Hello,

We sell 1:12 dollhouse furniture to adult collectors and would like a tall, white, open-fronted bookcase, delivered assembled. It will stand loose on the floor of a room box, usually against a wall, and be filled from the front. We expect to sell 5,000 a year, in batches of a few hundred, at a middle price.

It has to fit under a 220 mm ceiling and into an alcove 105 mm wide and 45 mm deep. To keep postage down, the bookcase itself should weigh no more than 100 g. We want at least five rows, each with 65 mm or more of clear width, for miniature books up to 24 mm tall and 20 mm deep. A full row weighs about 30 g.

Fingers are the real load. A 5 N press in the middle of any shelf should not make it sag more than 0.3 mm. Collectors will also pick up the full bookcase by its top. Empty, it must stay upright on a floor that slopes 5 degrees in any direction, and on a flat plate no part that touches the floor may stand more than 0.3 mm clear.

Our customers photograph these pieces close up, so it should look like good full-size painted joinery, with no visible fixings or open joints. It will live in heated rooms where the humidity changes with the seasons, and it must stay flat and square.

The maker is a small woodworking shop. There is no money for moulds or dies, and one person glues up each case at a bench.

Regards

# The design

**What the brief comes down to**

Books are a light load: six full rows weigh 180 g. The finger press of 5 N governs the shelves. Lifting the full case by its top puts about 2.7 N through the upper joints. The other problems are close-up looks, squareness, and a glue-up that one person can manage.

**Fitting the rows into the room box**

1. **Six rows at a 29.6 mm pitch.** With 3 mm boards each opening is 26.6 mm high, so a 24 mm book slides in and out with 2.6 mm above it. The case is 193.6 mm tall. A seventh row at this pitch would make it 223.2 mm, over the ceiling limit.

2. **75 mm of clear width, not the full alcove.** Sag grows with the cube of the span. Filling the 105 mm alcove would give an 89 mm span and about 0.43 mm of sag with the same shelf. At 75 mm the case is 85 mm wide over the posts and 91 mm over the top.

3. **34 mm deep over the posts, 37 mm over the top.** The shelves are 26 mm deep, enough for 20 mm books. Using the full 45 mm would add about 18 g and break the mass limit.

**Looking like joinery**

4. **Four corner posts with recessed side panels.** A plain box with slab sides needs fewer pieces, but it shows flat sides and sheet edges at the front. Here 5 mm square posts run unbroken from floor to top and form the feet, with 9 mm under the bottom board. The 3 mm side panels are flush with the posts inside and recessed 2 mm outside.

5. **Maple posts, MDF boards, plywood back.** Maple is fine-grained and keeps a clean edge on a thin strip and at the feet. MDF has no grain to show through white paint and moves little across its width, unlike solid board. The 1.5 mm plywood back stiffens the case against racking.

6. **Shelves set back 6.5 mm from the post faces.** Their noses then lie 1.5 mm behind the front edge of the side panel, so each groove can stop inside the panel and the front post stays uncut at shelf height.

**Shelves that take a finger**

7. **3 mm MDF shelves.** Taking 3 GPa and no help from the back, sag = 5 × 75.8³ / (48 × 3,000 × 58.5) = 0.26 mm. A 2.5 mm shelf would sag about 0.45 mm. Making all shelves, case boards and sides 4 mm would add about 18 g and exceed 100 g.

8. **Shelf ends in grooves 1 mm deep.** Butt joints would be strong enough, but nothing would set the shelf heights. In a groove the load passes by contact: 2.5 N on about 20 × 0.8 mm is 0.16 MPa. The grooves are 3.2 mm high for glue and sheet tolerance.

**A case that one person can close**

9. **Only two boards set the width.** If all seven boards were trapped between two finished side frames, seven free ends would have to enter the second frame together, with 0.1 mm to spare above and below each. Instead the bottom and ceiling boards, both 77 mm long, fill 1 mm housings in the posts and rebates in the sides. The shelves are 76.6 mm long and slide in singly from behind.

10. **Shelves notched around the rear posts.** Over the last 3.5 mm a shelf is 74.6 mm wide, which leaves 0.2 mm to each post when centred. Only the panel grooves place it.

11. **The back sits in rebates of the rear posts.** It is sawn 0.4 mm under the opening in both directions, and the 1 mm rebates and the bottom and ceiling boards hide that play from the front. Glued to the posts and to all seven boards, it holds the case square.

12. **The top is 4 mm thick and overhangs 3 mm at the front and sides.** The overhang gives fingertips an edge. The rear is flush, so the case can stand against a wall. The top is glued to the ceiling board, posts and side panels.

**Making the pieces**

At this volume sawing and routing need no special tooling.

- **Posts:** planed strip with two eased edges, crosscut to a stop. Housings run right across, so no round inside corners remain. One front post serves both sides; the rear posts are handed by their rebate.
- **Side panels:** sawn from sheet, with all grooves and rebates routed in one set-up from one face. The pattern is symmetrical, so the same panel turned upside down serves the other side.
- **Bottom and ceiling boards:** one piece, sawn at one stop so that lengths match. The routed nose dies out before the posts, leaving the ends square to fill their housings.
- **Shelves:** crosscut from a strip with rounded edges; one routing pass squares the rear edge and cuts the notches.
- **Back:** sawn as a true rectangle.
- **Top:** sawn blank, routed to size with its lower edge broken, then turned over and rounded.
- **Bought in:** strip, sheet, glue, filler and paint. There are no fittings.

**Gluing up**

1. Sand the pieces and try them dry.
2. Lay one front post face down in a square fixture. Glue in the bottom and ceiling boards, then add the second front post.
3. Glue a side panel to each front post, with its shoulders between the two boards.
4. Slide in the five shelves one by one, round nose first.
5. Glue on the rear posts, placed by the corners of the bottom and ceiling boards.
6. Glue in the back and check the feet against the fixture's end stop.
7. Sand the head level and glue on the top, using the fixture to set it central and flush at the rear.
8. Clean off the glue, let it cure, fill the slits that are still open, then seal, sand and spray white. Painting last keeps the glue faces bare and covers the joints.

**Check against the brief**

- **Room:** met, 193.6 × 91 × 37 mm.
- **Mass:** to be tested. The bare pieces come to about 90 g by calculation. Paint and glue may use up most of the remaining 10 g, so the first case should be weighed. If it is over 100 g, pieces must be thinned before release; a 3 mm top would save about 2.5 g.
- **Rows:** met, six, each 75 mm wide and 26.6 mm high, on boards at least 26 mm deep.
- **Sag under 5 N in the middle:** met by calculation for sheet of the full 3 mm, with 0.26 mm on a shelf against 0.3 mm, and less on the deeper bottom board. It isn't shown for thinner sheet: at 2.8 mm, within the usual tolerance, the same sum gives 0.32 mm. Before release, either the help of the glued back must be worked out or shelf sheet under 2.9 mm refused. The stiffness of the actual sheet needs a test, as does a press on the very front edge.
- **Lifting by the top:** met by calculation. The upper rebates are open upward, so glue takes the lift. Even the ceiling board's end faces alone see 2.7 N / (2 × 32.5 × 3 mm²) = 0.014 MPa, where MDF splits at roughly 0.5 MPa.
- **5 degree slope:** met, but backward tipping is the weak direction. The centre of mass is about 14 mm ahead of the feet's rear edge and 109 mm up, so it tips at about 7 degrees. A wall behind it is the right place.
- **Rocking under 0.3 mm:** to be tested on every case, since it depends on the glue-up.
- **No visible fixings:** met; everything is glued.
- **No open joints:** to be tested after painting. Paint won't bridge the gaps, so glue and filler must close up to 0.2 mm at the shelf grooves and post housings, and the slits beside the rear posts and around the back, which reach 0.4 mm where a piece sits off-centre. A shelf pushed fully to one side is housed only 0.6 mm at its other end, so shelves should be centred.
- **Flat and square through the seasons:** to be tested. Paint on both faces of the panels should limit warping.
- **Middle price:** not costed. Fifteen pieces and a careful glue-up are the price of the framed look.

design.py (build123d, millimetres) builds the pieces and their assembly, and ends with product, the parts list, where each made piece names the folder of its shop programs. Its other words: bodies: what moves as one, the first standing still; joins: how the copies of a body hold; order: each copy with the way it comes from, and how far; carries: the load of its use; yearly: how many are made in a year; spec: the ratings, loads, sizes and flows of such a product.

FILE: design.py
"""Dollhouse bookcase at 1:12: six compartments between four posts, glued up and sprayed white."""
from build123d import *


WIDTH = 85        # over the posts
DEPTH = 34        # over the posts
POST = 5          # square strip
FOOT = 9          # room under the bottom board
BOARD = 3         # sheet of the shelves, case boards and side panels
SHELVES = 5
PITCH = 29.6      # from board to board
SETBACK = 6.5     # from the face of the posts to the nose of a shelf
TOP = 4
OVERHANG = 3      # of the top, at the front and sides
NOSE_R = 1        # routed edges
RUN_OUT = 2.5     # radius on which the nose of a case board dies out before each post
EASE_R = 0.5      # planed or sanded edges
HOUSING = 1       # depth of the housings, grooves and rebates
PLAY = 0.2        # across a housing, for glue and the sheet's thickness
SAW_PLAY = 0.4    # off a sawn size that lies between two fixed faces
BACK = 1.5        # lies flush in rebates of the rear posts
NOTCH_R = 3.5     # end of the notch in each rear corner of a shelf, inside the groove

POST_WOOD = "maple"
SHEET = "MDF"  # under the paint
BACK_SHEET = "plywood"  # under the paint

CASE_H = (SHELVES + 1) * PITCH + BOARD
POST_H = FOOT + CASE_H
INSIDE_W = WIDTH - 2 * POST
BOARD_L = INSIDE_W + 2 * HOUSING  # the two case boards alone set the width
BOARD_D = DEPTH - BACK
SHELF_L = BOARD_L - SAW_PLAY
SHELF_D = BOARD_D - SETBACK
TAIL_W = INSIDE_W - SAW_PLAY  # the part of a shelf that lies between the rear posts
TAIL_D = POST - BACK
SIDE_D = DEPTH - 2 * POST
TOP_W = WIDTH + 2 * OVERHANG
TOP_D = DEPTH + OVERHANG
GROOVE = BOARD + PLAY
GROOVE_L = DEPTH - POST - SETBACK + SAW_PLAY / 2  # stops short of the side panel's front edge
GROOVE_R = NOSE_R + PLAY / 2

# Mid-planes of the bottom board, the shelves and the ceiling board
LEVELS = [FOOT + BOARD / 2 + i * PITCH for i in range(SHELVES + 2)]
END_LEVELS = [LEVELS[0], LEVELS[-1]]
SHELF_LEVELS = LEVELS[1:-1]
CASE_MID = FOOT + CASE_H / 2


def make_front_post():
    """Stands on its foot, inner face toward +x; turned round, it serves on the right."""
    with BuildPart() as post:
        with BuildSketch() as section:
            Rectangle(POST, POST)
            # The inner face stays flat to its edges, so that it runs flush into the side panel
            fillet(section.vertices().group_by(Axis.X)[0], EASE_R)
        extrude(amount=POST_H)
        # Housings for the bottom and ceiling boards, which key the post to the case
        with BuildSketch(Plane.YZ.offset(POST / 2)):
            with Locations([(0, z) for z in END_LEVELS]):
                Rectangle(POST, GROOVE)
        extrude(amount=-HOUSING, mode=Mode.SUBTRACT)
    return post.part


def make_left_rear_post():
    with BuildPart() as post:
        add(make_front_post())  # the same two housings
        # Rebate for the back, from the lowest housing upward
        with BuildSketch(Plane.XY.offset(FOOT)):
            with Locations((POST / 2, POST / 2)):
                Rectangle(HOUSING, BACK, align=Align.MAX)
        extrude(amount=CASE_H, mode=Mode.SUBTRACT)
    return post.part


def make_right_rear_post():
    with BuildPart() as post:
        add(make_left_rear_post())
        mirror(about=Plane.YZ, mode=Mode.REPLACE)
    return post.part


def make_side_panel():
    """Origin in the middle of the inner face; upside down, it serves on the right."""
    with BuildPart() as side:
        with BuildSketch(Plane.YZ):
            Rectangle(SIDE_D, CASE_H)
        extrude(amount=-BOARD)
        # Grooves for the shelves, open at the rear, stopped and shaped to the noses at the front
        with BuildSketch(Plane.YZ) as grooves:
            with Locations([(SIDE_D / 2, z - CASE_MID) for z in SHELF_LEVELS]):
                Rectangle(GROOVE_L, GROOVE, align=(Align.MAX, Align.CENTER))
            fillet(grooves.vertices().group_by(Axis.X)[0], GROOVE_R)
        extrude(amount=-HOUSING, mode=Mode.SUBTRACT)
        # Rebates for the bottom and ceiling boards
        with BuildSketch(Plane.YZ):
            with Locations([(0, z - CASE_MID) for z in END_LEVELS]):
                Rectangle(SIDE_D, GROOVE)
        extrude(amount=-HOUSING, mode=Mode.SUBTRACT)
    return side.part


def make_shelf():
    """Origin in the middle of the front edge, which is rounded above and below."""
    with BuildPart() as shelf:
        with BuildSketch():
            Rectangle(SHELF_L, SHELF_D, align=(Align.CENTER, Align.MIN))
            # Notches clear the rear posts, so that only the side panels' grooves place a shelf
            with Locations((0, SHELF_D)), GridLocations(TAIL_W + 2 * NOTCH_R, 0, 2, 1):
                SlotCenterToCenter(2 * TAIL_D, 2 * NOTCH_R, rotation=90, mode=Mode.SUBTRACT)
        extrude(amount=BOARD / 2, both=True)
        fillet(shelf.edges().filter_by(Axis.X).group_by(Axis.Y)[0], NOSE_R)
    return shelf.part


def make_case_board():
    """Bottom board and, turned over, ceiling board; the front edge is rounded toward the opening."""
    with BuildPart() as board:
        with BuildSketch():
            # The ceiling board too runs through to the back
            Rectangle(BOARD_L, BOARD_D, align=(Align.CENTER, Align.MIN))
        extrude(amount=BOARD / 2, both=True)
        # The nose runs out between the posts; the ends stay square and fill their housings
        with BuildSketch(Plane.XY.offset(BOARD / 2), mode=Mode.PRIVATE) as run:
            with Locations((0, -RUN_OUT)):
                SlotOverall(INSIDE_W, 2 * RUN_OUT)
        with BuildSketch(Plane.YZ):
            with Locations((NOSE_R, BOARD / 2 - NOSE_R)):
                Rectangle(NOSE_R, NOSE_R, align=(Align.MAX, Align.MIN))
                Circle(NOSE_R, mode=Mode.SUBTRACT)
        sweep(path=run.sketch.wire(), mode=Mode.SUBTRACT)
    return board.part


def make_back():
    """Origin in the middle of the outer face."""
    with BuildPart() as back:
        with BuildSketch(Plane.XZ):
            Rectangle(BOARD_L - SAW_PLAY, CASE_H - SAW_PLAY)
        extrude(amount=BACK)
    return back.part


def make_top():
    """Origin in the middle of the underside."""
    with BuildPart() as top:
        with BuildSketch():
            Rectangle(TOP_W, TOP_D)
        extrude(amount=TOP)
        fillet(top.edges().filter_by(Axis.Z) + top.edges().group_by(Axis.Z)[-1], NOSE_R)
        fillet(top.edges().group_by(Axis.Z)[0], EASE_R)
    return top.part


if __name__ == "__main__":
    post_x, post_y = (WIDTH - POST) / 2, (DEPTH - POST) / 2
    front_post, side_panel = make_front_post(), make_side_panel()
    shelf, case_board = make_shelf(), make_case_board()
    assembly = Compound(children=[
        Location((-post_x, -post_y, 0)) * front_post,  # Front post-1
        Location((post_x, -post_y, 0), (0, 0, 180)) * front_post,  # Front post-2
        Location((-post_x, post_y, 0)) * make_left_rear_post(),  # Left rear post-1
        Location((post_x, post_y, 0)) * make_right_rear_post(),  # Right rear post-1
        Location((-INSIDE_W / 2, 0, CASE_MID)) * side_panel,  # Side panel-1
        Location((INSIDE_W / 2, 0, CASE_MID), (0, 180, 0)) * side_panel,  # Side panel-2
        Location((0, -DEPTH / 2, LEVELS[0])) * case_board,  # Case board-1
        Location((0, -DEPTH / 2, LEVELS[-1]), (0, 180, 0)) * case_board,  # Case board-2
        *[Location((0, SETBACK - DEPTH / 2, z)) * shelf for z in SHELF_LEVELS],  # Shelf
        Location((0, DEPTH / 2, CASE_MID)) * make_back(),  # Back-1
        Location((0, -OVERHANG / 2, POST_H)) * make_top(),  # Top-1
    ])

shelves = [f"Shelf-{i + 1}" for i in range(SHELVES)]
case_boards = ["Case board-1", "Case board-2"]
sides = [("Side panel-1", "Front post-1", "Left rear post-1"),
         ("Side panel-2", "Front post-2", "Right rear post-1")]

glued = [("Back-1", board) for board in case_boards + shelves] + [("Top-1", "Case board-2")]
for side, front, rear in sides:
    glued += [(side, front), (side, rear), ("Back-1", rear)]
    glued += [(board, upright) for board in case_boards for upright in (side, front, rear)]
    glued += [(board, side) for board in shelves]
    glued += [("Top-1", upright) for upright in (side, front, rear)]

product = {
    "name": "Miniature dollhouse bookcase",
    "yearly": 5000,
    # The paint is listed with each piece, but is sprayed on the glued-up case
    "pieces": {
        "Front post": {"folder": "front_post", "material": POST_WOOD, "finish": "white paint"},
        "Left rear post": {"folder": "left_rear_post", "material": POST_WOOD, "finish": "white paint"},
        "Right rear post": {"folder": "right_rear_post", "material": POST_WOOD, "finish": "white paint"},
        "Side panel": {"folder": "side_panel", "material": SHEET, "finish": "white paint"},
        "Case board": {"folder": "case_board", "material": SHEET, "finish": "white paint"},
        "Shelf": {"folder": "shelf", "material": SHEET, "finish": "white paint"},
        "Back": {"folder": "back", "material": BACK_SHEET, "finish": "white paint"},
        "Top": {"folder": "top", "material": SHEET, "finish": "white paint"},
    },
    # It stands loose and tips backward at 7 degrees, so its place is against a wall
    "bodies": {"case": []},
    "joins": [[a, b, "glue"] for a, b in glued],
    # Glued up face down in a square fixture, whose plate keeps posts and case boards flush
    "order": [
        {"put": ["Front post-1"]},
        *[{"put": [board], "from": [1, 0, 0], "travel": 20} for board in case_boards],
        {"put": ["Front post-2"], "from": [1, 0, 0], "travel": 20},
        # Each side panel stands on its post, its shoulders between the case boards and its rebates on their ends
        {"put": ["Side panel-1"], "from": [-1, 0, 0], "travel": 20},
        {"put": ["Side panel-2"], "from": [1, 0, 0], "travel": 20},
        # The shelves slide down their grooves one by one, led in by their round noses
        *[{"put": [board], "from": [0, 1, 0], "travel": DEPTH} for board in shelves],
        # The corners of the case boards place the rear posts
        {"put": ["Left rear post-1"], "from": [-1, 0, 0], "travel": 20},
        {"put": ["Right rear post-1"], "from": [1, 0, 0], "travel": 20},
        {"put": ["Back-1"], "from": [0, 1, 0], "travel": 20},
        # The head is sanded level; the fixture's plate and fence set the top flush at the rear and central
        {"put": ["Top-1"], "from": [0, 0, 1], "travel": 20},
    ],
    # A finger's press on each shelf and on the bottom board
    "carries": [{"on": [board], "newtons": 5} for board in ["Case board-1"] + shelves],
    "spec": {"size": [TOP_W, TOP_D, POST_H + TOP], "grams": 90},
}
